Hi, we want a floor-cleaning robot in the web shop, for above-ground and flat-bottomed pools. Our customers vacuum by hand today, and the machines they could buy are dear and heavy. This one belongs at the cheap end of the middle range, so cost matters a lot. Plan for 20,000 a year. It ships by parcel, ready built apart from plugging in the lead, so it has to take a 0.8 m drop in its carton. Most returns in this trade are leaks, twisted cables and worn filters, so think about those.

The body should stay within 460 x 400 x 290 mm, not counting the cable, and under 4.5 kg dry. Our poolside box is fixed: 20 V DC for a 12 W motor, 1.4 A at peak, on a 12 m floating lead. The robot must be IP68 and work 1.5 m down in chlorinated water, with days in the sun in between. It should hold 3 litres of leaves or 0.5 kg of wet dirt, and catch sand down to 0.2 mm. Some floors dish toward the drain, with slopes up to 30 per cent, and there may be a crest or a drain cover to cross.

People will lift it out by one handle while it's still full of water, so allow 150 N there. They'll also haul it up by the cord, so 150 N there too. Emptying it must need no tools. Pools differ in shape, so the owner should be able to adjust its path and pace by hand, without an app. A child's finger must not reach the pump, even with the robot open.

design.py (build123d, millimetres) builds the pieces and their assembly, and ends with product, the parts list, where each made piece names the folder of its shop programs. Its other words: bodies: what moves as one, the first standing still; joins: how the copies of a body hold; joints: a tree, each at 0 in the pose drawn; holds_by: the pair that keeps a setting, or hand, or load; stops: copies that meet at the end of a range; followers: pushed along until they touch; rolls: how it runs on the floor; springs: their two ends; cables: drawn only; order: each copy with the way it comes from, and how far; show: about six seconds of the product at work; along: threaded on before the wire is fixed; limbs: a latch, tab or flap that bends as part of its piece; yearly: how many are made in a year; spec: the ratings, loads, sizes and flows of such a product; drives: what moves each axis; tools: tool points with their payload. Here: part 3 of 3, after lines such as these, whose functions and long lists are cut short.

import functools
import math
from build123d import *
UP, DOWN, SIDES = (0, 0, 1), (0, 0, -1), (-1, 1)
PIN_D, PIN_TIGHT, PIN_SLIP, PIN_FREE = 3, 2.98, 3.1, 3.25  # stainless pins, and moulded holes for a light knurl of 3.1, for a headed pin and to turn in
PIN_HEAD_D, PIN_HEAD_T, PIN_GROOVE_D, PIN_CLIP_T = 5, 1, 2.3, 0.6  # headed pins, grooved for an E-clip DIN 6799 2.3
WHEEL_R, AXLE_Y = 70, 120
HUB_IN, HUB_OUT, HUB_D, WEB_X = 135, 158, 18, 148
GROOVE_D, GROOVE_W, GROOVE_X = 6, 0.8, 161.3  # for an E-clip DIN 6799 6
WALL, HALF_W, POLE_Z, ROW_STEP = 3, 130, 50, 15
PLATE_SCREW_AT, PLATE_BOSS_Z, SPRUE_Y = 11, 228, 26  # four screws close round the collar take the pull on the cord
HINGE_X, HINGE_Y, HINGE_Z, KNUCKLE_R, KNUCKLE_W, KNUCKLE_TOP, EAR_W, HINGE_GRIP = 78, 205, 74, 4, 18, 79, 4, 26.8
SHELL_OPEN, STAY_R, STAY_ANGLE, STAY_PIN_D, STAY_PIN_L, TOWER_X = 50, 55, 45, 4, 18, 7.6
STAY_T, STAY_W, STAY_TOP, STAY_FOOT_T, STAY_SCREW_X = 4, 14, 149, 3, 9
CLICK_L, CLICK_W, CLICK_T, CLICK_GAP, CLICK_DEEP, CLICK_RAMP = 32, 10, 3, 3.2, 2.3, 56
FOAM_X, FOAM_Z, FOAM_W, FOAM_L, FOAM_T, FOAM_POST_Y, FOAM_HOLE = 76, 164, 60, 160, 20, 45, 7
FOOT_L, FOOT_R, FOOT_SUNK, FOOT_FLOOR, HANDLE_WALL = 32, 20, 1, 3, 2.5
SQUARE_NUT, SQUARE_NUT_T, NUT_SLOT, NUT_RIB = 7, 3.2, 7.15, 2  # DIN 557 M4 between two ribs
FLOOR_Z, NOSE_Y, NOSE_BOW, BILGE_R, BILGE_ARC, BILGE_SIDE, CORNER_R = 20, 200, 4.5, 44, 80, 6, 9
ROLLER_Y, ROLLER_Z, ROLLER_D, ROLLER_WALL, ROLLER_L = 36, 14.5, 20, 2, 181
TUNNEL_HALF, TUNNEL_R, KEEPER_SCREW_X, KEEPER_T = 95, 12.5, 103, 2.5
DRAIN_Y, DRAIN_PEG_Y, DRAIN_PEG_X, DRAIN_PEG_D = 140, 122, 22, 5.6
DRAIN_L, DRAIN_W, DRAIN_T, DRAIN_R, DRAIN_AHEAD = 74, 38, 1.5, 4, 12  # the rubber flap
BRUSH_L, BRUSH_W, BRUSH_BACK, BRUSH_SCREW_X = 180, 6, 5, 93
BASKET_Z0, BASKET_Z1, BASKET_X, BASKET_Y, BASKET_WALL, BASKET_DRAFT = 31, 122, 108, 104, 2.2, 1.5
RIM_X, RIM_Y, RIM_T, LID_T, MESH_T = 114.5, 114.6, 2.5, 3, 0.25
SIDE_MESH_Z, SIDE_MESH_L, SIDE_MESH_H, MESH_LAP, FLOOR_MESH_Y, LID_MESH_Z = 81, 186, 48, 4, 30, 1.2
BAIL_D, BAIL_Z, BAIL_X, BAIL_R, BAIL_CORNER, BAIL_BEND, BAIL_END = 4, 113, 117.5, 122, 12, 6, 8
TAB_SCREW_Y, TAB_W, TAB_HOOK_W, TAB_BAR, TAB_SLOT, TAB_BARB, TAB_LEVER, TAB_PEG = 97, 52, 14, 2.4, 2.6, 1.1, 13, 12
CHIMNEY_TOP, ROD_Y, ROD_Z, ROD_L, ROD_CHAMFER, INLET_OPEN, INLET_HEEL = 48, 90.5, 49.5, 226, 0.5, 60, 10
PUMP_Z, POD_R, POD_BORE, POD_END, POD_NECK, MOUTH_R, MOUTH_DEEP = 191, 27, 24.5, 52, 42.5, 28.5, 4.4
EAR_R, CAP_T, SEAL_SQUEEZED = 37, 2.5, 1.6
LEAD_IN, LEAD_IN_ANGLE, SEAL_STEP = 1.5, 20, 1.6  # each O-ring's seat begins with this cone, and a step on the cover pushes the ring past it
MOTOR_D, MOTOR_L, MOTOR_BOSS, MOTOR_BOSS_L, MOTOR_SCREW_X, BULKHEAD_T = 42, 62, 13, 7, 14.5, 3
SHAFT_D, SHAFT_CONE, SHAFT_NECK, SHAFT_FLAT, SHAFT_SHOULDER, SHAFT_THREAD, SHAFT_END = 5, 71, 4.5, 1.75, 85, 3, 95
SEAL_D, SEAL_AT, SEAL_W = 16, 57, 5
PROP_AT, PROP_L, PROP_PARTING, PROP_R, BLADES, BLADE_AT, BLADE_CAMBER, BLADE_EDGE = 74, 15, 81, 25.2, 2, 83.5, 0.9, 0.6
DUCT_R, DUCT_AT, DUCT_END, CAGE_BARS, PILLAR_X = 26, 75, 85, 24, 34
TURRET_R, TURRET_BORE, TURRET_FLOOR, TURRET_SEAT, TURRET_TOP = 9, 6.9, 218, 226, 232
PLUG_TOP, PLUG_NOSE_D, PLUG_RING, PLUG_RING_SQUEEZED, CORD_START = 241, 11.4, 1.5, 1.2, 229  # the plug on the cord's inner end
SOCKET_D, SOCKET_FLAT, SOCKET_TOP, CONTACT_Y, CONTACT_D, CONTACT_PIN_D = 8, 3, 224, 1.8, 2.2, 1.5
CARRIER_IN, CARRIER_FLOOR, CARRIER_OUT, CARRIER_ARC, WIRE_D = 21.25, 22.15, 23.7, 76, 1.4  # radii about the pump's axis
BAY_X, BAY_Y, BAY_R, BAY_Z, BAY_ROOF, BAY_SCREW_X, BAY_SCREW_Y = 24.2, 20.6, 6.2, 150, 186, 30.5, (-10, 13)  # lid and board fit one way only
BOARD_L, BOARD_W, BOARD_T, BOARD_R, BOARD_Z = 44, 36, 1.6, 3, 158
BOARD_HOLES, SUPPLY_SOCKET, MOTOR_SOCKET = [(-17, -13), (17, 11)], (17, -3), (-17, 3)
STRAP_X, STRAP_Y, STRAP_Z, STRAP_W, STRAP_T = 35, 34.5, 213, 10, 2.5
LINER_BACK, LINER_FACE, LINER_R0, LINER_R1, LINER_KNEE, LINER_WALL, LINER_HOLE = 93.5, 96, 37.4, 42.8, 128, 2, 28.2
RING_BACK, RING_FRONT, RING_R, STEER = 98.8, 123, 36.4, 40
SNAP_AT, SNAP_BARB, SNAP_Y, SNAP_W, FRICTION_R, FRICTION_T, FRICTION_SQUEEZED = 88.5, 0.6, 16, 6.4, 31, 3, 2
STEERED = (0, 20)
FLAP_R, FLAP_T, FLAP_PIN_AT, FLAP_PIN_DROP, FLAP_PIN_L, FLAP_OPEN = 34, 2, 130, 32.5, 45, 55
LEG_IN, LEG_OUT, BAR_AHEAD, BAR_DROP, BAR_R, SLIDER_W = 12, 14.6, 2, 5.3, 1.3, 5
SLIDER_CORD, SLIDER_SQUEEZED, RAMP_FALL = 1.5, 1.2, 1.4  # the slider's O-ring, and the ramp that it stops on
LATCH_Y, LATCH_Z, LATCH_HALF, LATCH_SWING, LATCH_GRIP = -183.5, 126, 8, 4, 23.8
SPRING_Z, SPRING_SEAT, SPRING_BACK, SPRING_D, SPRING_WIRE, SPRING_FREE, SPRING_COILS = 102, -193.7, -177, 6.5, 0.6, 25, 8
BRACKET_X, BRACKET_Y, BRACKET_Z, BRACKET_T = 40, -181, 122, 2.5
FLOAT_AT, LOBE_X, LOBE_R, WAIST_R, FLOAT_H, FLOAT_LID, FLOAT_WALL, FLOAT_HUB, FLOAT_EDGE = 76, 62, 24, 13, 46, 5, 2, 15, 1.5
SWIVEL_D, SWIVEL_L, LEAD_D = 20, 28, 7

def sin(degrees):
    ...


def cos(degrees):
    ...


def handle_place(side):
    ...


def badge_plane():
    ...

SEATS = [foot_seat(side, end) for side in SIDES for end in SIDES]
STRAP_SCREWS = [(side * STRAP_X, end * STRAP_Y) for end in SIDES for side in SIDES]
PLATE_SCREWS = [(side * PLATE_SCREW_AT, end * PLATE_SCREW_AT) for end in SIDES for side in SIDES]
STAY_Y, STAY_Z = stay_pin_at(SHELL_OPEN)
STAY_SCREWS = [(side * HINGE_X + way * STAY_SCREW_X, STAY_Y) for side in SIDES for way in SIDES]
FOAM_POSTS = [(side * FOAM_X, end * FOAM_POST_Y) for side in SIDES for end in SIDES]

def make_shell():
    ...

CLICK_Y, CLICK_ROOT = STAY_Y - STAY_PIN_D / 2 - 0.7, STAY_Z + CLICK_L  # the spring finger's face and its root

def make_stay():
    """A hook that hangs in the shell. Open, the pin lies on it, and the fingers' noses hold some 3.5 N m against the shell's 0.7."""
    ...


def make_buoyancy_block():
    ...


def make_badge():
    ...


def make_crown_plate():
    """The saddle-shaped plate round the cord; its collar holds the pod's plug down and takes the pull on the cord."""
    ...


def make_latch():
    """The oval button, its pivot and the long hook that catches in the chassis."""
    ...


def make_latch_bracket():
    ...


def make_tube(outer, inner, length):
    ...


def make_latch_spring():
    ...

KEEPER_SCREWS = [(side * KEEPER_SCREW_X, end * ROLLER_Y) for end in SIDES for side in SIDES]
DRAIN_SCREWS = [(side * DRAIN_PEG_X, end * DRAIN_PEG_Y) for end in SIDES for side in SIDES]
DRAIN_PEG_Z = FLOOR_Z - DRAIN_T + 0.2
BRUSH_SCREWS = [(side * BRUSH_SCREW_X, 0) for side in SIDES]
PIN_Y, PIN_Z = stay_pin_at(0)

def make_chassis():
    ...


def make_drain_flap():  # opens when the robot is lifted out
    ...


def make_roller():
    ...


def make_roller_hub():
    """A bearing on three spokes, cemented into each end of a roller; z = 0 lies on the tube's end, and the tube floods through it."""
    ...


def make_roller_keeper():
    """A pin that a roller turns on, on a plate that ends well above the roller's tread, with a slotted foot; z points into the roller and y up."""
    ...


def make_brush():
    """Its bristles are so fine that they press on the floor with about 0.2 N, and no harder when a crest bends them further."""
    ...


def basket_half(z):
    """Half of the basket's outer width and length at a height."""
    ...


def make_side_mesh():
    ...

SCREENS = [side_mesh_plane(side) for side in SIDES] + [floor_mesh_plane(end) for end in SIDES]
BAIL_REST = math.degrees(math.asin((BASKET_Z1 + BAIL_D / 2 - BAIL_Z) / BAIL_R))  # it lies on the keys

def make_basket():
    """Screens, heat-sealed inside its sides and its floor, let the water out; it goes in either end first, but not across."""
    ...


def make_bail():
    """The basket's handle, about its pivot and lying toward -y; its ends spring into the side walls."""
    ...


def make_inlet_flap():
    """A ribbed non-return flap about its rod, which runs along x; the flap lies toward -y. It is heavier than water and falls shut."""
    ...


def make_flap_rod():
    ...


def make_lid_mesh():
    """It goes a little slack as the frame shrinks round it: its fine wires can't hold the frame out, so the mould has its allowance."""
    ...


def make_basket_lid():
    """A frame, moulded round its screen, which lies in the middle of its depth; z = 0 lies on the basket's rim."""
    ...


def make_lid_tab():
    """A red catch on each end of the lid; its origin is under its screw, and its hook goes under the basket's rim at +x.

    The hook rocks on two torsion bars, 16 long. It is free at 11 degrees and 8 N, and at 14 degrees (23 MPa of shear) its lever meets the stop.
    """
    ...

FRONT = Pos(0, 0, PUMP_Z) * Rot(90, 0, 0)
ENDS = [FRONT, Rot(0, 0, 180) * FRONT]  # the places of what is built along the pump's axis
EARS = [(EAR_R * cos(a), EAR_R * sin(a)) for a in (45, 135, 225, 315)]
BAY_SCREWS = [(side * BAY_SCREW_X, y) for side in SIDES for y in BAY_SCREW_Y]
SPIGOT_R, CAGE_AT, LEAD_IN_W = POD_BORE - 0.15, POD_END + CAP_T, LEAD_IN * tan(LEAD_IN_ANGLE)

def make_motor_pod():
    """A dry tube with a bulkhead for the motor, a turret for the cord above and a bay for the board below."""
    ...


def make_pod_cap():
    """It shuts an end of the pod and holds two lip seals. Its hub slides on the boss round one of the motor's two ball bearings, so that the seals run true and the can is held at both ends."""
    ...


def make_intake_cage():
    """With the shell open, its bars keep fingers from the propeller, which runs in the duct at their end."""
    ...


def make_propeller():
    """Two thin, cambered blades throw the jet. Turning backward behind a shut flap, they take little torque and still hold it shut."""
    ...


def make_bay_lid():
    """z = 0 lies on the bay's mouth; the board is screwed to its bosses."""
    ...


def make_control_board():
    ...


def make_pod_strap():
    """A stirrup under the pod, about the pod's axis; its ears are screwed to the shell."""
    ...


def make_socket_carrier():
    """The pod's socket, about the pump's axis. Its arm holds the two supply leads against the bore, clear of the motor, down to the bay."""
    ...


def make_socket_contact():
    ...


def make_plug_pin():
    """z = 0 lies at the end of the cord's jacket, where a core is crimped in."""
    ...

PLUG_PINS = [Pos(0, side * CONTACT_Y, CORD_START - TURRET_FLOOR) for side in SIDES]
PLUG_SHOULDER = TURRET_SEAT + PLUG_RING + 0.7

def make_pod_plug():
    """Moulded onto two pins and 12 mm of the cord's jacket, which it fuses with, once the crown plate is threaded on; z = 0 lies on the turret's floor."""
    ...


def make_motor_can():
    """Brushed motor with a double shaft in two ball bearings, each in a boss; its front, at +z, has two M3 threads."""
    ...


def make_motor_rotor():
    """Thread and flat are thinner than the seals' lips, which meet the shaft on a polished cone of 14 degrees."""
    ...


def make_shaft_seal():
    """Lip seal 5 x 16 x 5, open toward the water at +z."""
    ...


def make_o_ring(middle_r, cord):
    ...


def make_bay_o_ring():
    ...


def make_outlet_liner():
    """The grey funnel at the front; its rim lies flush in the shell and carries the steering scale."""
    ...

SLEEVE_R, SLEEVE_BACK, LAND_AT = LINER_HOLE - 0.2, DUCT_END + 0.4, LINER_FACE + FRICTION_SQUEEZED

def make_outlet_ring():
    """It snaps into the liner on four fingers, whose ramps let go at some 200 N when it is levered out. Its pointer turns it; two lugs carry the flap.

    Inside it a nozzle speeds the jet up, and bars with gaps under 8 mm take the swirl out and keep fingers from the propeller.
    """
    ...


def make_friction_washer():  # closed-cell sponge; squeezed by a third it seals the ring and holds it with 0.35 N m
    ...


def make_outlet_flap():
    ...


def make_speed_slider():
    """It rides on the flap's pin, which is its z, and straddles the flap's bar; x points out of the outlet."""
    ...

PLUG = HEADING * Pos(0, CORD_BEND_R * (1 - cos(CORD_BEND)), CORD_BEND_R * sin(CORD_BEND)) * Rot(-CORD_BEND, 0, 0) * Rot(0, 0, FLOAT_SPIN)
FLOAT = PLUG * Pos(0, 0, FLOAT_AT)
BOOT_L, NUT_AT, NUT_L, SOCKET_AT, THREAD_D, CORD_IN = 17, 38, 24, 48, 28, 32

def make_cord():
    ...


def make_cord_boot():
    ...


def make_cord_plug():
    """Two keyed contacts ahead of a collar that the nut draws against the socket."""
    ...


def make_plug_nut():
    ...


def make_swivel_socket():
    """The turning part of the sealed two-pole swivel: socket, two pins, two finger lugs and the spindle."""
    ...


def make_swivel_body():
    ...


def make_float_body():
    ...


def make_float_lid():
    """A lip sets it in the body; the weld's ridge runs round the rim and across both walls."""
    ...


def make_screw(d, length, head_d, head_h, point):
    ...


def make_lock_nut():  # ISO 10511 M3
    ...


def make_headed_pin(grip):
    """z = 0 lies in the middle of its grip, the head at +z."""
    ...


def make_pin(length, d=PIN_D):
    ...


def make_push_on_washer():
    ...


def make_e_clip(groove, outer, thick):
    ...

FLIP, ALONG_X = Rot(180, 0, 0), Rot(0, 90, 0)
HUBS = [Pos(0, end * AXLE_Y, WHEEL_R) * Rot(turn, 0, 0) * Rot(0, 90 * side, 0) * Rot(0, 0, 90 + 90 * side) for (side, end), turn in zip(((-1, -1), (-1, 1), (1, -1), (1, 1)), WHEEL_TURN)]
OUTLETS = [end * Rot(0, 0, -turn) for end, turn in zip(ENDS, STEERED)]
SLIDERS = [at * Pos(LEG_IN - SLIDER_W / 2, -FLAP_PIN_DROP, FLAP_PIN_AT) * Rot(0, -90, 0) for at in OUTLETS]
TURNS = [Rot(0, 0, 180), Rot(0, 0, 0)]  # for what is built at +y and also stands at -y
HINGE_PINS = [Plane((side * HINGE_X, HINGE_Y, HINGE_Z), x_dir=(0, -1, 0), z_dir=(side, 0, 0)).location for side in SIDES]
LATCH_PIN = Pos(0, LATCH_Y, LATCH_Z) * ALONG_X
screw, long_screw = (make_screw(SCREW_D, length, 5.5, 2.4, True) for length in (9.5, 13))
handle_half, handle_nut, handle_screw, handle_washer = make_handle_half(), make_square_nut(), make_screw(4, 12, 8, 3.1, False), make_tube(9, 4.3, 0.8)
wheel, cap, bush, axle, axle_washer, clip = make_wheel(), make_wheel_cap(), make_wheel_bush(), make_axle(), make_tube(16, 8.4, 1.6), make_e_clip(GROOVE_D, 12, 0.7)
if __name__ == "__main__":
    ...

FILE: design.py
    roller, roller_hub, keeper, drain_flap, washer = make_roller(), make_roller_hub(), make_roller_keeper(), make_drain_flap(), make_tube(9, 3.2, 0.8)
    hinge_pin, pin_clip = make_headed_pin(HINGE_GRIP), make_e_clip(PIN_GROOVE_D, 6, PIN_CLIP_T)
    side_mesh, inlet_flap, rod, push_on, tab = make_side_mesh(), make_inlet_flap(), make_flap_rod(), make_push_on_washer(), make_lid_tab()
    stay, stay_pin, block = make_stay(), make_pin(STAY_PIN_L, STAY_PIN_D), make_buoyancy_block()
    pod_cap, cage, propeller, strap, seal, prop_nut = make_pod_cap(), make_intake_cage(), make_propeller(), make_pod_strap(), make_shaft_seal(), make_lock_nut()
    motor_screw, contact, plug_pin = make_screw(3, 6, 5.6, 2.4, False), make_socket_contact(), make_plug_pin()
    cap_o_ring, slider_o_ring, friction_washer = make_o_ring(SPIGOT_R + SEAL_SQUEEZED / 2, 2), make_o_ring((PIN_D + SLIDER_SQUEEZED) / 2, SLIDER_CORD), make_friction_washer()
    liner, ring, flap, slider, flap_pin = make_outlet_liner(), make_outlet_ring(), make_outlet_flap(), make_speed_slider(), make_pin(FLAP_PIN_L)
    assembly = Compound(children=[
        Location() * make_chassis(),  # Chassis-1
        *[Pos(0, end * AXLE_Y, WHEEL_R) * ALONG_X * axle for end in SIDES],  # Axle
        *[hub * wheel for hub in HUBS],  # Wheel
        *[hub * cap for hub in HUBS],  # Wheel cap
        *[hub * bush for hub in HUBS],  # Wheel bush
        *[hub * Pos(0, 0, GROOVE_X - 1.6) * axle_washer for hub in HUBS],  # Axle washer
        *[hub * Pos(0, 0, GROOVE_X + 0.05) * clip for hub in HUBS],  # Axle clip
        *[Pos(-ROLLER_L / 2, end * ROLLER_Y, ROLLER_Z) * ALONG_X * roller for end in SIDES],  # Roller
        *[Pos(side * ROLLER_L / 2, end * ROLLER_Y, ROLLER_Z) * Rot(0, -90 * side, 0) * roller_hub for end in SIDES for side in SIDES],  # Roller hub
        *[Plane((side * (TUNNEL_HALF - 0.1), end * ROLLER_Y, ROLLER_Z), x_dir=(0, -side, 0), z_dir=(-side, 0, 0)).location * keeper for end in SIDES for side in SIDES],  # Roller keeper
        *[Pos(x, y, FLOOR_Z - KEEPER_T) * FLIP * screw for x, y in KEEPER_SCREWS],  # Keeper screw
        Pos(0, 0, FLOOR_Z) * make_brush(),  # Brush-1
        *[Pos(x, y, FLOOR_Z - BRUSH_BACK - 0.8) * washer for x, y in BRUSH_SCREWS],  # Brush washer
        *[Pos(x, y, FLOOR_Z - BRUSH_BACK - 0.8) * FLIP * screw for x, y in BRUSH_SCREWS],  # Brush screw
        *[turn * Pos(0, DRAIN_PEG_Y, FLOOR_Z - DRAIN_T) * drain_flap for turn in TURNS],  # Drain flap
        *[Pos(x, y, DRAIN_PEG_Z - 0.8) * washer for x, y in DRAIN_SCREWS],  # Drain washer
        *[Pos(x, y, DRAIN_PEG_Z - 0.8) * FLIP * screw for x, y in DRAIN_SCREWS],  # Drain screw
        *[at * hinge_pin for at in HINGE_PINS],  # Hinge pin
        *[at * Pos(0, 0, -HINGE_GRIP / 2 - PIN_CLIP_T) * pin_clip for at in HINGE_PINS],  # Hinge clip
        *[Pos(side * HINGE_X - STAY_PIN_L / 2, PIN_Y, PIN_Z) * ALONG_X * stay_pin for side in SIDES],  # Stay pin
        Location() * make_basket(),  # Basket-1
        *[screen.location * side_mesh for screen in SCREENS[:2]],  # Side mesh
        *[screen.location * side_mesh for screen in SCREENS[2:]],  # Floor mesh

        Pos(0, 0, BAIL_Z) * Rot(-BAIL_REST, 0, 0) * make_bail(),  # Bail-1
        *[turn * Pos(0, ROD_Y, ROD_Z) * inlet_flap for turn in TURNS],  # Inlet flap
        *[Pos(0, end * ROD_Y, ROD_Z) * ALONG_X * rod for end in SIDES],  # Flap rod
        *[Pos(side * basket_half(ROD_Z + 8)[0], end * ROD_Y, ROD_Z) * Rot(0, 90 * side, 0) * push_on for end in SIDES for side in SIDES],  # Rod washer
        Pos(0, 0, BASKET_Z1) * make_basket_lid(),  # Basket lid-1
        Pos(0, 0, BASKET_Z1 + LID_MESH_Z) * make_lid_mesh(),  # Lid mesh-1
        *[turn * Pos(0, TAB_SCREW_Y, BASKET_Z1 + LID_T) * Rot(0, 0, 90) * tab for turn in TURNS],  # Lid tab
        *[Pos(0, end * TAB_SCREW_Y, BASKET_Z1 + LID_T + 2) * screw for end in SIDES],  # Tab screw
        Location() * make_shell(),  # Shell-1
        *[Pos(side * HINGE_X, 0, 0) * stay for side in SIDES],  # Stay
        *[Pos(x, y, STAY_TOP - STAY_FOOT_T) * FLIP * long_screw for x, y in STAY_SCREWS],  # Stay screw
        *[Pos(side * FOAM_X, 0, FOAM_Z) * block for side in SIDES],  # Buoyancy block
        *[Pos(x, y, FOAM_Z) * FLIP * push_on for x, y in FOAM_POSTS],  # Block washer
        *[handle_place(side) * Rot(0, turn, 0) * handle_half for side in SIDES for turn in (0, 180)],  # Handle half
        *[seat.location * Pos(0, 0, FOOT_FLOOR + 0.05) * handle_nut for seat in SEATS],  # Handle nut
        *[seat.location * Pos(0, 0, -WALL - 0.8) * handle_washer for seat in SEATS],  # Handle washer
        *[seat.location * Pos(0, 0, -WALL - 0.8) * FLIP * handle_screw for seat in SEATS],  # Handle screw
        badge_plane().location * make_badge(),  # Badge-1
        Location() * make_crown_plate(),  # Crown plate-1
        *[Pos(x, y, PLATE_BOSS_Z - 2.5) * FLIP * screw for x, y in PLATE_SCREWS],  # Plate screw
        Location() * make_latch(),  # Latch-1
        Location() * make_latch_bracket(),  # Latch bracket-1
        LATCH_PIN * make_headed_pin(LATCH_GRIP),  # Latch pin-1
        LATCH_PIN * Pos(0, 0, -LATCH_GRIP / 2 - PIN_CLIP_T) * pin_clip,  # Latch clip-1
        Pos(0, SPRING_BACK, SPRING_Z) * Rot(90, 0, 0) * make_latch_spring(),  # Latch spring-1
        *[Pos(side * BRACKET_X, BRACKET_Y, BRACKET_Z - BRACKET_T) * FLIP * long_screw for side in SIDES],  # Bracket screw
        Location() * make_motor_pod(),  # Motor pod-1
        Pos(0, 0, PUMP_Z) * make_socket_carrier(),  # Socket carrier-1
        *[Pos(0, side * CONTACT_Y, PUMP_Z + CARRIER_FLOOR) * contact for side in SIDES],  # Socket contact
        FRONT * make_motor_can(),  # Motor can-1
        FRONT * make_motor_rotor(),  # Motor rotor-1
        *[FRONT * Pos(side * MOTOR_SCREW_X, 0, MOTOR_L / 2 + BULKHEAD_T) * motor_screw for side in SIDES],  # Motor screw
        *[end * pod_cap for end in ENDS],  # Pod cap
        *[end * Pos(0, 0, POD_END - (MOUTH_DEEP + SEAL_STEP) / 2) * cap_o_ring for end in ENDS],  # Cap O-ring
        *[end * Pos(0, 0, SEAL_AT + k * SEAL_W) * seal for end in ENDS for k in (0, 1)],  # Shaft seal
        *[end * propeller for end in ENDS],  # Propeller
        *[end * Pos(0, 0, PROP_AT + PROP_L) * prop_nut for end in ENDS],  # Propeller nut
        *[end * cage for end in ENDS],  # Intake cage
        *[end * Pos(x, y, CAGE_AT + CAP_T) * long_screw for end in ENDS for x, y in EARS],  # Cage screw
        Pos(0, 0, BAY_Z) * make_bay_lid(),  # Bay lid-1
        Pos(0, 0, BAY_Z + (MOUTH_DEEP + SEAL_STEP) / 2) * make_bay_o_ring(),  # Bay O-ring-1
        *[Pos(x, y, BAY_Z - CAP_T) * FLIP * screw for x, y in BAY_SCREWS],  # Bay screw
        Pos(0, 0, BOARD_Z) * make_control_board(),  # Control board-1
        *[Pos(x, y, BOARD_Z + BOARD_T) * screw for x, y in BOARD_HOLES],  # Board screw
        *[Pos(0, end * STRAP_Y, PUMP_Z) * strap for end in SIDES],  # Pod strap
        *[Pos(x, y, STRAP_Z - STRAP_T) * FLIP * screw for x, y in STRAP_SCREWS],  # Strap screw
        *[turn * liner for turn in TURNS[::-1]],  # Outlet liner
        *[end * Pos(side * PILLAR_X, 0, LINER_FACE) * screw for end in ENDS for side in SIDES],  # Liner screw
        *[end * Pos(0, 0, (LINER_FACE + LAND_AT - FRICTION_T) / 2) * friction_washer for end in ENDS],  # Friction washer
        *[at * ring for at in OUTLETS],  # Outlet ring
        *[at * flap for at in OUTLETS],  # Outlet flap
        *[at * Pos(-FLAP_PIN_L / 2, -FLAP_PIN_DROP, FLAP_PIN_AT) * ALONG_X * flap_pin for at in OUTLETS],  # Flap pin
        *[at * slider for at in SLIDERS],  # Speed slider
        *[at * slider_o_ring for at in SLIDERS],  # Slider O-ring
        Pos(0, 0, TURRET_FLOOR) * make_pod_plug(),  # Pod plug-1
        *[Pos(0, 0, TURRET_FLOOR) * at * plug_pin for at in PLUG_PINS],  # Plug pin
        Pos(0, 0, (TURRET_SEAT + PLUG_SHOULDER) / 2) * make_o_ring((PLUG_NOSE_D + PLUG_RING_SQUEEZED) / 2, PLUG_RING),  # Plug O-ring-1
        Location() * make_cord(),  # Cord-1
        PLUG * make_cord_boot(),  # Cord boot-1
        PLUG * make_cord_plug(),  # Cord plug-1
        PLUG * make_plug_nut(),  # Plug nut-1
        PLUG * make_swivel_socket(),  # Swivel socket-1
        FLOAT * make_swivel_body(),  # Swivel body-1
        FLOAT * make_float_lid(),  # Float lid-1
        FLOAT * make_float_body(),  # Float body-1
    ])


def copies(name, *numbers):
    return [f"{name}-{k}" for k in numbers]


def run(name, count):
    return copies(name, *range(1, count + 1))


def made(name, material, finish, **more):
    return {name: {"folder": name.lower().replace(" ", "_"), "material": material, "finish": finish, **more}}


def put(what, way, travel, **more):
    return {"put": what if isinstance(what, list) else [what], "from": [round(v, 6) + 0 for v in way], "travel": travel, **more}


def group(name, first, *steps):
    return {"group": name, "steps": [{"put": first if isinstance(first, list) else [first]}, *steps]}


def hinge(name, on, at, axis, **more):
    return {"name": name, "type": "hinge", "on": on, "moves": name, "at": list(at), "axis": list(axis), **more}


def female(d, pitch, a, b):
    return {"male": False, "d": d, "pitch": pitch, "from": a, "to": b}


TURQUOISE, GREY, BLACK, RED, WHITE = "#6fc6d6 plastic", "#d6d6d8 plastic", "#141418 plastic", "#e0202c plastic", "#e4e2ee plastic"
STAINLESS = {"material": "stainless steel 316", "finish": "stainless steel"}
MOTOR = "brushed DC motor 42 x 62, 18 V 12 W, 2400 rpm, 0.035 N m, stall 0.14 N m at 2.4 A, two ball bearings, double stainless shaft 5 mm, ordered to length"
CORD_SET = "pool cord 2 x 0.5 mm2, chlorine-proof PVC, with moulded 2-pole IP68 plug, boot and nut, 3 A"
SWIVEL = "2-pole IP68 slip ring swivel with socket and floating lead 2 x 0.5 mm2, 24 V 5 A"
WHEELS = ["front left wheel", "rear left wheel", "front right wheel", "rear right wheel"]
PLACES = [("front", 1, -1), ("rear", 2, 1)]  # the name of an end, the number of its copies, its side in y
PLUG_AXIS = Plane(PLUG).z_dir
PINS = [Plane(at * Pos(0, -FLAP_PIN_DROP, FLAP_PIN_AT)) for at in OUTLETS]
WIRE_R = CARRIER_FLOOR + WIRE_D / 2


def steering(k):
    return [STEERED[k - 1] - STEER, STEERED[k - 1] + STEER]


def wheel_steps(k):
    out = (-1 if k < 3 else 1, 0, 0)
    return [group(f"wheel {k}", f"Wheel-{k}", put(f"Wheel bush-{k}", (-out[0], 0, 0), 35)), put(f"@wheel {k}", out, 45), put(f"Axle washer-{k}", out, 15),
            put(f"Axle clip-{k}", -Plane(HUBS[k - 1]).x_dir, 10), put(f"Wheel cap-{k}", out, 45)]


def pump_end_steps(name, k, end):
    out, back = (0, end, 0), (0, -end, 0)
    cap = group(f"{name} cap", f"Pod cap-{k}", put(f"Shaft seal-{2 * k - 1}", out, 15), put(f"Shaft seal-{2 * k}", out, 10), put(f"Cap O-ring-{k}", back, 25))
    return [cap, put(f"@{name} cap", out, 70), put(f"Propeller-{k}", out, 30), put(f"Propeller nut-{k}", out, 15), put(f"Intake cage-{k}", out, 50),
            put(copies("Cage screw", *range(4 * k - 3, 4 * k + 1)), out, 50), put(f"Outlet liner-{k}", out, 20), put(copies("Liner screw", 2 * k - 1, 2 * k), out, 100)]


def outlet_steps(name, k, end):
    slider = group(f"{name} slider", f"Speed slider-{k}", put(f"Slider O-ring-{k}", (0, -end, 0), 10))
    flap = group(f"{name} flap", f"Outlet flap-{k}", {"put": [f"@{name} slider"], "path": [list(4 * PINS[k - 1].y_dir), [0, 20 * end, 0]]})
    ring = group(f"{name} outlet", f"Outlet ring-{k}", put(f"Friction washer-{k}", (0, -end, 0), 20), put(f"@{name} flap", (0, end, 0), 20), put(f"Flap pin-{k}", PINS[k - 1].x_dir, 50))
    return [slider, flap, ring, put(f"@{name} outlet", (0, end, 0), 100)]


def handle_steps(k, side):
    way, seats = Plane(handle_place(side)).z_dir, (2 * k - 1, 2 * k)
    steps = [group(f"handle {k}", f"Handle half-{2 * k - 1}", put(copies("Handle nut", *seats), -way, 15), put(f"Handle half-{2 * k}", -way, 15)), put(f"@handle {k}", UP, 30)]
    return steps + [put(f"{piece}-{n}", -SEATS[n - 1].z_dir, 20) for n in seats for piece in ("Handle washer", "Handle screw")]


def wire(colour, *points):
    return {"d": WIRE_D, "finish": f"{colour} plastic", "through": [["shell", list(at), list(way)] for at, way in points]}


def supply_lead(colour, side):
    """From a contact along the carrier's groove into the bay, and by a loop of slack, which lets the lid out by 35 mm, to J1."""
    y, x, z = side * CONTACT_Y, BAY_X - 2.6 - side * 0.8, BOARD_Z + 14
    groove = [((WIRE_R * sin(a), y, PUMP_Z + WIRE_R * cos(a)), (cos(a), 0, -sin(a))) for a in (2, 25, 50, CARRIER_ARC)]
    loop = [((WIRE_R - 0.2, y, BAY_ROOF + 2), DOWN), ((x, 8, z + 9), (0, 1, 0)), ((x, 13, z + 9), (0, 1, 0)), ((x - 0.5, 17.5, z + 4.5), DOWN), ((x - 1, 13, z), (0, -1, 0))]
    return wire(colour, *groove, *loop, ((SUPPLY_SOCKET[0], SUPPLY_SOCKET[1] - side, BOARD_Z + 9), DOWN))


def motor_lead(colour, side):
    """From a terminal of the motor along its can into the bay, and by a like loop to J2. Its plug goes in ahead of the motor."""
    x, z, under = 2.4 - BAY_X + side * 0.8, BOARD_Z + 16, PUMP_Z - WIRE_R + 0.7
    along = [((-side * 12, MOTOR_L / 2 + 5, PUMP_Z - 8), (0, 1, -0.5)), ((-side * 4 - 2, MOTOR_L / 2 + 10, PUMP_Z - 17), (side * 0.4, 0, -1)),
             ((-side * 1.5 - 4, MOTOR_L / 2, under), (0, -1, 0)), ((-side * 1.5 - 5, 19, under), (-0.3, -1, 0))]
    loop = [((x + 3, 8 - side, z + 3), (-0.5, -0.6, 0.7)), ((x, -3, z + 8), (0, -1, 0)), ((x, -12, z + 8), (0, -1, 0)), ((x + 0.5, -16.5, z + 3.7), DOWN), ((x + 1, -12, z - 0.6), (0, 1, 0))]
    return wire(colour, *along, *loop, ((MOTOR_SOCKET[0], MOTOR_SOCKET[1] - side * 1.25, BOARD_Z + 10), DOWN))


product = {
    "name": "Jet-driven pool floor robot",
    "yearly": 20000,
    "pieces": {
        **made("Shell", "ASA", TURQUOISE), **made("Chassis", "ASA", TURQUOISE), **made("Handle half", "ASA", TURQUOISE),
        **made("Badge", "ASA", GREY), **made("Crown plate", "ASA", GREY), **made("Outlet liner", "ASA", GREY),
        **made("Latch", "ASA", GREY), **made("Latch bracket", "acetal (POM)", WHITE), **made("Latch spring", "stainless steel 304", "stainless steel"),
        **made("Stay", "acetal (POM)", WHITE),
        **made("Buoyancy block", "foam", "#f0f0ec plastic"), **made("Friction washer", "foam", "black rubber"),  # closed-cell polypropylene foam and EPDM sponge
        **made("Wheel", "PP", BLACK), **made("Wheel cap", "PP", GREY), **made("Wheel bush", "acetal (POM)", WHITE), **made("Axle", "stainless steel 316", "stainless steel"),
        **made("Roller", "PVC", GREY), **made("Roller hub", "PVC", GREY), **made("Roller keeper", "acetal (POM)", GREY), **made("Drain flap", "rubber EPDM", "black rubber"),
        **made("Basket", "PP", WHITE), **made("Basket lid", "PP", WHITE), **made("Inlet flap", "acetal (POM)", GREY), **made("Lid tab", "acetal (POM)", RED),
        **made("Flap rod", "stainless steel 316", "stainless steel"), **made("Bail", "stainless steel 316", "stainless steel", flexible=True),
        **made("Motor pod", "PBT-GF30", "#cfd8c4 plastic"), **made("Pod cap", "PBT-GF30", "#cfd8c4 plastic"), **made("Bay lid", "PBT-GF30", "#cfd8c4 plastic"),
        **made("Intake cage", "ABS", WHITE), **made("Pod strap", "PC", "clear"), **made("Propeller", "PA6-GF30", BLACK),
        **made("Socket carrier", "PBT-GF30", "#cfd8c4 plastic"), **made("Pod plug", "PVC", WHITE), **made("Control board", "FR4", "green"),
        **made("Outlet ring", "acetal (POM)", BLACK), **made("Outlet flap", "acetal (POM)", BLACK), **made("Speed slider", "acetal (POM)", RED),
        **made("Float body", "ASA", WHITE), **made("Float lid", "ASA", WHITE),
        "Motor can": {"bought": MOTOR, "material": "steel", "finish": "zinc steel", "grams": 240,
                      "threads": [female(3, 0.5, [side * MOTOR_SCREW_X, 0, MOTOR_L / 2], [side * MOTOR_SCREW_X, 0, MOTOR_L / 2 - 4.5]) for side in SIDES]},
        "Motor rotor": {"bought": MOTOR, **STAINLESS, "grams": 150,
                        "threads": [{"male": True, "d": SHAFT_THREAD, "pitch": 0.5, "from": [0, 0, end * (SHAFT_SHOULDER + 1.5)], "to": [0, 0, end * SHAFT_END]} for end in SIDES]},
        "Socket contact": {"bought": "crimp socket contact for a 1.5 mm pin, side entry, 5 A", "material": "brass", "finish": "brass"},
        "Plug pin": {"bought": "crimp pin contact 1.5 mm, 5 A", "material": "brass", "finish": "brass"},
        "Plug O-ring": {"bought": "O-ring 11 x 1.5 EPDM", "material": "rubber EPDM", "finish": "black rubber"},
        "Shaft seal": {"bought": "rotary shaft seal 5 x 16 x 5, type A, NBR, stainless spring", "material": "rubber NBR", "finish": "black rubber", "grams": 1.5},
        "Cap O-ring": {"bought": "O-ring 48 x 2 EPDM", "material": "rubber EPDM", "finish": "black rubber"},
        "Bay O-ring": {"bought": "O-ring 52 x 2 EPDM, stretched round the lid's spigot", "material": "rubber EPDM", "finish": "black rubber"},
        "Slider O-ring": {"bought": "O-ring 2.8 x 1.5 EPDM", "material": "rubber EPDM", "finish": "black rubber"},
        "Lid mesh": {"bought": "woven stainless filter mesh 180 um, wire 0.125, cut to 210 x 184", **STAINLESS, "grams": 24},
        **{f"{name} mesh": {"bought": "woven polypropylene filter mesh 180 um, cut to 186 x 48", "material": "PP", "finish": WHITE, "grams": 1} for name in ("Side", "Floor")},
        "Brush": {"bought": "strip brush 180 x 21.3, soft nylon bristles 0.1 mm in a PP back", "material": "PP", "finish": BLACK, "grams": 10},
        "Handle nut": {"bought": "square nut DIN 557 M4", **STAINLESS, "threads": [female(4, 0.7, [0, 0, 0], [0, 0, SQUARE_NUT_T])]},
        "Cord": {"bought": CORD_SET, "material": "PVC", "finish": "#e8e8e4 plastic", "grams": 10},
        "Cord boot": {"bought": CORD_SET, "material": "PVC", "finish": BLACK, "grams": 3},
        "Cord plug": {"bought": CORD_SET, "material": "PA6", "finish": WHITE, "grams": 22},
        "Plug nut": {"bought": CORD_SET, "material": "PA6", "finish": BLACK, "grams": 10, "threads": [female(THREAD_D, 2, [0, 0, NUT_AT + NUT_L], [0, 0, SOCKET_AT - 2])]},
        "Swivel socket": {"bought": SWIVEL, "material": "PA6", "finish": WHITE, "grams": 22,
                          "threads": [{"male": True, "d": THREAD_D, "pitch": 2, "from": [0, 0, SOCKET_AT], "to": [0, 0, NUT_AT + NUT_L + 1]}]},
        "Swivel body": {"bought": SWIVEL, "material": "PA6", "finish": WHITE, "grams": 14},
        **{f"{name} screw": {"bought": "TAPPING 2.9x9.5", **STAINLESS} for name in ("Keeper", "Drain", "Brush", "Tab", "Plate", "Bay", "Board", "Strap", "Liner")},
        **{f"{name} screw": {"bought": "TAPPING 2.9x13", **STAINLESS} for name in ("Bracket", "Cage", "Stay")},
        **{f"{name} washer": {"bought": "large washer ISO 7093 M3", **STAINLESS} for name in ("Drain", "Brush")},
        **{f"{name} washer": {"bought": "push-on washer for a 3 mm shaft", **STAINLESS} for name in ("Rod", "Block")},
        **{name: {"bought": size, **STAINLESS} for name, size in {
            "Handle screw": "ISO7045 M4x12", "Motor screw": "ISO7045 M3x6",  # both with a locking patch on the thread
            "Propeller nut": "ISO10511 M3", "Handle washer": "ISO7089 M4", "Axle washer": "ISO7089 M8", "Axle clip": "DIN6799 6",
            "Hinge pin": "headed pin 3 x 29, grooved for an E-clip", "Latch pin": "headed pin 3 x 26, grooved for an E-clip", "Hinge clip": "DIN6799 2.3", "Latch clip": "DIN6799 2.3",
            "Flap pin": "knurled pin 3 x 45", "Stay pin": "knurled pin 4 x 18"}.items()},
    },
    "bodies": {
        "chassis": ["Chassis-1"],
        **{name: [f"Wheel-{k}", f"Wheel cap-{k}", f"Wheel bush-{k}"] for k, name in enumerate(WHEELS, 1)},
        "shell": ["Shell-1", "Badge-1", "Crown plate-1", "Latch bracket-1", "Latch pin-1", "Latch clip-1", "Latch spring-1", "Motor pod-1", "Motor can-1", "Bay lid-1", "Bay O-ring-1", "Control board-1",
                  "Socket carrier-1", "Pod plug-1", "Plug O-ring-1", "Cord-1", "Cord boot-1", "Cord plug-1", "Plug nut-1", "Swivel socket-1", *run("Cage screw", 8),
                  *[copy for name in ("Handle half", "Handle nut", "Handle washer", "Handle screw", "Shaft seal", "Plate screw", "Bay screw", "Strap screw", "Liner screw", "Stay screw", "Block washer") for copy in run(name, 4)],
                  *[copy for name in ("Bracket screw", "Motor screw", "Pod cap", "Cap O-ring", "Socket contact", "Plug pin", "Intake cage", "Board screw", "Pod strap", "Outlet liner",
                                      "Friction washer", "Stay", "Buoyancy block") for copy in run(name, 2)]],
        "pump": ["Motor rotor-1", *run("Propeller", 2), *run("Propeller nut", 2)],
        "latch": ["Latch-1"],
        "bail": ["Bail-1"],
        **{f"{name} roller": [f"Roller-{k}", *copies("Roller hub", 2 * k - 1, 2 * k)] for name, k, _ in PLACES},
        "float": ["Swivel body-1", "Float lid-1", "Float body-1"],
        **{f"{name} {body}": [f"{piece}-{k}" for piece in pieces] for name, k, _ in PLACES for body, pieces in {
            "outlet": ["Outlet ring"], "flap": ["Outlet flap", "Flap pin"], "slider": ["Speed slider", "Slider O-ring"], "inlet": ["Inlet flap"]}.items()},
    },
    "joins": [
        *[[f"{piece}-{k}", f"Wheel-{k}", "snap"] for piece in ("Wheel bush", "Wheel cap") for k in (1, 2, 3, 4)],
        *[[f"Rod washer-{n}", f"Flap rod-{k}", "press"] for k in (1, 2) for n in (2 * k - 1, 2 * k)],
        *[[copy, "Shell-1", "press"] for copy in run("Block washer", 4)],
        *[join for k in (1, 2) for join in (
            [f"Stay pin-{k}", "Chassis-1", "press"], [f"Side mesh-{k}", "Basket-1", "weld"], [f"Floor mesh-{k}", "Basket-1", "weld"], ["Basket-1", f"Axle-{k}", "snap"],
            [f"Lid tab-{k}", "Basket-1", "snap"], [f"Handle half-{2 * k - 1}", f"Handle half-{2 * k}", "weld"],  # ultrasonic
            [f"Roller hub-{2 * k - 1}", f"Roller-{k}", "glue"], [f"Roller hub-{2 * k}", f"Roller-{k}", "glue"],  # solvent cement
            [f"Socket contact-{k}", "Socket carrier-1", "press"], [f"Plug pin-{k}", "Pod plug-1", "overmould"],
            [f"Shaft seal-{2 * k - 1}", f"Pod cap-{k}", "press"], [f"Shaft seal-{2 * k}", f"Pod cap-{k}", "press"],
            [f"Flap pin-{k}", f"Outlet flap-{k}", "press"], [f"Outlet ring-{k}", f"Outlet liner-{k}", "snap"])],
        ["Lid mesh-1", "Basket lid-1", "overmould"],
        ["Badge-1", "Shell-1", "weld"], ["Float lid-1", "Float body-1", "weld"],  # ultrasonic
        ["Socket carrier-1", "Motor pod-1", "press"], ["Cord-1", "Pod plug-1", "overmould"],
        ["Swivel body-1", "Float lid-1", "glue"],  # bedded in epoxy
    ],
    "joints": [
        *[hinge(name, "chassis", (HUBS[k] * Pos(0, 0, WEB_X)).position, (1, 0, 0)) for k, name in enumerate(WHEELS)],
        hinge("shell", "chassis", (0, HINGE_Y, HINGE_Z), (-1, 0, 0), range=[0, SHELL_OPEN], after={"latch": LATCH_SWING}),
        hinge("latch", "shell", (0, LATCH_Y, LATCH_Z), (1, 0, 0), range=[0, LATCH_SWING]),
        hinge("bail", "chassis", (0, 0, BAIL_Z), (-1, 0, 0), range=[0, 180 - 2 * BAIL_REST], holds_by="hand", after={"latch": LATCH_SWING, "shell": SHELL_OPEN}),
        hinge("pump", "shell", (0, 0, PUMP_Z), (0, -1, 0)),  # forward, the rear propeller throws the jet
        hinge("float", "shell", FLOAT.position, PLUG_AXIS, holds_by="load"),
        *[joint for name, k, end in PLACES for joint in (
            hinge(f"{name} outlet", "shell", (0, end * LINER_FACE, PUMP_Z), (0, end, 0), range=steering(k), holds_by=[f"Friction washer-{k}", f"Outlet ring-{k}"]),
            hinge(f"{name} flap", f"{name} outlet", PINS[k - 1].origin, PINS[k - 1].x_dir, range=[0, FLAP_OPEN], holds_by="load"),
            {"name": f"{name} slider", "type": "slide", "on": f"{name} flap", "moves": f"{name} slider", "at": list(PINS[k - 1].origin), "axis": list(-PINS[k - 1].x_dir),
             "range": [0, 2 * LEG_IN - SLIDER_W], "holds_by": [f"Slider O-ring-{k}", f"Flap pin-{k}"]},
            hinge(f"{name} roller", "chassis", (0, end * ROLLER_Y, ROLLER_Z), (1, 0, 0)),
            hinge(f"{name} inlet", "chassis", (0, end * ROD_Y, ROD_Z), (-end, 0, 0), range=[0, INLET_OPEN], holds_by="load"))],
    ],
    # The hand lifts the shell over the clicks, in its last 4 degrees; short of them it falls shut.
    "limbs": [{"name": f"click {k}", "of": f"Stay-{k}", "box": [[-CLICK_W, CLICK_Y - CLICK_T - 1, STAY_Z], [CLICK_W, STAY_Y + 2, CLICK_ROOT]],
               "at": [side * HINGE_X, CLICK_Y - CLICK_T / 2, CLICK_ROOT], "axis": [-1, 0, 0], "range": [0, 4.8]} for k, side in enumerate(SIDES, 1)],
    "followers": [{"joint": f"click {k}", "between": [f"click {k}", f"Stay pin-{k}"], "toward": -1} for k in (1, 2)],
    "stops": [
        {"joint": "shell", "at": 0, "between": ["Shell-1", "Chassis-1"]},
        *[{"joint": "shell", "at": SHELL_OPEN, "between": [f"Stay-{k}", f"Stay pin-{k}"]} for k in (1, 2)],
        *[{"joint": "bail", "at": at, "between": ["Bail-1", "Basket-1"]} for at in (0, 180 - 2 * BAIL_REST)],
        {"joint": "latch", "at": 0, "between": ["Latch-1", "Shell-1"]}, {"joint": "latch", "at": LATCH_SWING, "between": ["Latch-1", "Latch bracket-1"]},
        *[{"joint": f"{name} {joint}", "at": at, "between": between} for name, k, _ in PLACES for joint, ends, between in (
            ("outlet", steering(k), [f"Outlet ring-{k}", f"Outlet liner-{k}"]), ("flap", (0, FLAP_OPEN), [f"Outlet flap-{k}", f"Outlet ring-{k}"]),
            ("slider", (0, 2 * LEG_IN - SLIDER_W), [f"Speed slider-{k}", f"Outlet flap-{k}"]), ("inlet", (0, INLET_OPEN), [f"Inlet flap-{k}", "Basket-1"])) for at in ends],
    ],
    "springs": [{"copy": "Latch spring-1", "from": ["shell", [0, SPRING_BACK, SPRING_Z]], "to": ["latch", [0, SPRING_SEAT, SPRING_Z]]}],
    # No wheel is driven. Both propellers and the seals take the rated torque at about 2200 rpm; lead, diode, bridge and shunt leave the motor 18.3 of the 20 V.
    # The pump draws 4.5 m3/h through the floor's inlets and throws them out of one nozzle. The open flap turns the jet upward, so that it drives the robot
    # and presses the wheels on the floor. Turned aside, an outlet pushes its axle sideways.
    "drives": [{"joint": "pump", "by": ["Motor can-1", "Motor rotor-1"], "rated": 0.035, "peak": 0.07, "speed": 14400, "brake": False}],
    "tools": [{"on": "Basket-1", "at": [0, 0, BASKET_Z0 + 20], "payload_kg": 0.5}],
    "rolls": {"along": [0, -1, 0], "wheels": [[name, f"Wheel cap-{k}"] for k, name in enumerate(WHEELS, 1)]},
    # 20 V, 0.7 A (1.4 A peak): supply box on the pool deck (left out; its switch and timer stop the robot) > floating lead > swivel > cord > pod plug > socket > J1 > 2 A fuse > reverse diode.
    # 5 V, 10 mA: regulator U1 on the board, for the controller U2, which reverses the pump on a timer and reads the shunt to stop it when blocked or dry.
    # Pump motor: H-bridge U3 (3.6 A, limited to 1.4 A) > J2 > two motor leads. There is no brake, encoder or outside sensor.
    "cables": [
        {"d": LEAD_D, "finish": WHITE, "through": [*[["float", list((FLOAT * Pos(0, 0, z)).position), list(PLUG_AXIS)] for z in (SWIVEL_L, FLOAT_H + 5)],
                                                   ["float", [120, 132, 412], [0.8, 0.15, 0.5]], ["float", [184, 134, 447], [0.85, 0, 0.5]]]},  # the first stretch of 12 m
        supply_lead("brown", 1), supply_lead("blue", -1), motor_lead("red", 1), motor_lead("black", -1),
    ],
    "order": [
        {"put": ["Chassis-1"]},
        put(run("Axle", 2), (1, 0, 0), 310),
        *[step for k in (1, 2, 3, 4) for step in wheel_steps(k)],
        *[step for name, k, _ in PLACES for step in (
            group(f"{name} roller", f"Roller-{k}", *[put(f"{piece}-{2 * k - n}", (1 - 2 * n, 0, 0), 20) for piece in ("Roller hub", "Roller keeper") for n in (1, 0)]), put(f"@{name} roller", DOWN, 30))],
        put(run("Keeper screw", 4), DOWN, 20), put("Brush-1", DOWN, 20), put(run("Brush washer", 2), DOWN, 10), put(run("Brush screw", 2), DOWN, 20),
        put("Stay pin-1", (-1, 0, 0), 20), put("Stay pin-2", (1, 0, 0), 20),
        put(run("Drain flap", 2), DOWN, 10), put(run("Drain washer", 4), DOWN, 10), put(run("Drain screw", 4), DOWN, 20),
        group("lid", "Lid mesh-1", put("Basket lid-1", DOWN, 10), put(run("Lid tab", 2), UP, 20), put(run("Tab screw", 2), UP, 20)),
        group("basket", "Basket-1", put("Side mesh-1", (1, 0, 0), 5), put("Side mesh-2", (-1, 0, 0), 5), put(run("Floor mesh", 2), UP, 100),
              *[{"put": [f"Inlet flap-{k}"], "path": [[0, 0, 12], [0, -10 * end, 0], [0, 0, 90]]} for _, k, end in PLACES], put(run("Flap rod", 2), (1, 0, 0), 240),
              put(copies("Rod washer", 1, 3), (-1, 0, 0), 10), put(copies("Rod washer", 2, 4), (1, 0, 0), 10), put("@lid", UP, 20), put("Bail-1", UP, 30)),
        put("@basket", UP, 150),
        group("bay", "Bay lid-1", put("Bay O-ring-1", UP, 10), put("Control board-1", UP, 10), put(run("Board screw", 2), UP, 15)),
        group("socket", "Socket carrier-1", put(run("Socket contact", 2), UP, 15)),
        group("pump", "Motor pod-1", put("@socket", DOWN, 80), put(["Motor can-1", "Motor rotor-1"], (0, 1, 0), 160), put(run("Motor screw", 2), (0, -1, 0), 30),
              *[step for place in PLACES for step in pump_end_steps(*place)],
              put("@bay", DOWN, 20), put(run("Bay screw", 4), DOWN, 20)),  # J1 and J2 are plugged in first; the shut pod is tried with air through its turret
        group("latch", "Latch bracket-1", put("Latch spring-1", (0, -1, 0), 20), put("Latch-1", (0, -1, 0), 25), put("Latch pin-1", (1, 0, 0), 30), put("Latch clip-1", UP, 8)),
        group("cord", ["Cord-1", "Cord boot-1", "Cord plug-1", "Plug nut-1"], put("Crown plate-1", DOWN, 30), put(run("Plug pin", 2), DOWN, 10), put("Pod plug-1", DOWN, 25), put("Plug O-ring-1", DOWN, 12)),
        group("top", "Shell-1", put("Badge-1", (0, -1, 0), 10), *handle_steps(1, -1), *handle_steps(2, 1),
              put("@cord", UP, 30), put(run("Plate screw", 4), DOWN, 30), put("@pump", DOWN, 190), put(run("Pod strap", 2), DOWN, 70), put(run("Strap screw", 4), DOWN, 60),
              put(run("Buoyancy block", 2), DOWN, 40), put(run("Block washer", 4), DOWN, 10), put(run("Stay", 2), DOWN, 20), put(run("Stay screw", 4), DOWN, 20),
              {"put": ["@latch"], "path": [[0, 7, 0], [0, 0, -90]]}, put(run("Bracket screw", 2), DOWN, 30), *[step for place in PLACES for step in outlet_steps(*place)]),
        put("@top", UP, 140),  # with the button pressed, so that the hook passes the chassis' wall
        put("Hinge pin-1", (-1, 0, 0), 32), put("Hinge pin-2", (1, 0, 0), 32), put(run("Hinge clip", 2), (0, 1, 0), 8),
        group("float", "Float lid-1", put("Float body-1", PLUG_AXIS, 20), put(["Swivel body-1", "Swivel socket-1"], -PLUG_AXIS, 35)),
        put("@float", PLUG_AXIS, 25),
    ],
    "show": [
        {"move": {"rear flap": FLAP_OPEN, "front inlet": 45, "rear inlet": 45, "pump": 360}, "seconds": 0.5},
        {"move": {"roll": 250, "pump": 2520, "float": 60}, "seconds": 1.6, "steady": True},
        {"move": {"rear flap": 0, "front flap": FLAP_OPEN, "front outlet": 30, "pump": 2160}, "seconds": 0.6},
        {"move": {"roll": 0, "pump": 0, "float": 0}, "seconds": 1.6, "steady": True},
        {"move": {"front flap": 0, "front outlet": 0, "front inlet": 0, "rear inlet": 0, "latch": LATCH_SWING}, "seconds": 0.5},
        {"move": {"shell": SHELL_OPEN, "front slider": 2 * LEG_IN - SLIDER_W}, "seconds": 0.8},
        {"move": {"bail": 90 - BAIL_REST}, "seconds": 0.4},
        {"move": {"bail": 0}, "seconds": 0.3},
        {"move": {"shell": 0, "front slider": 0}, "seconds": 0.7},
        {"move": {"latch": 0}, "seconds": 0.2},
    ],
    "spec": {"size": [410, 350, None], "grams": 4000, "volts": 20, "watts": 12, "ip": 68,
             "loads": [{"on": "Handle half-1", "newtons": 150, "way": [0, 0, 1]},  # lifted by one handle, full of water
                       {"on": "Pod plug-1", "newtons": 150, "way": [0, 0, 1]}]},  # or hauled out by the cord
}
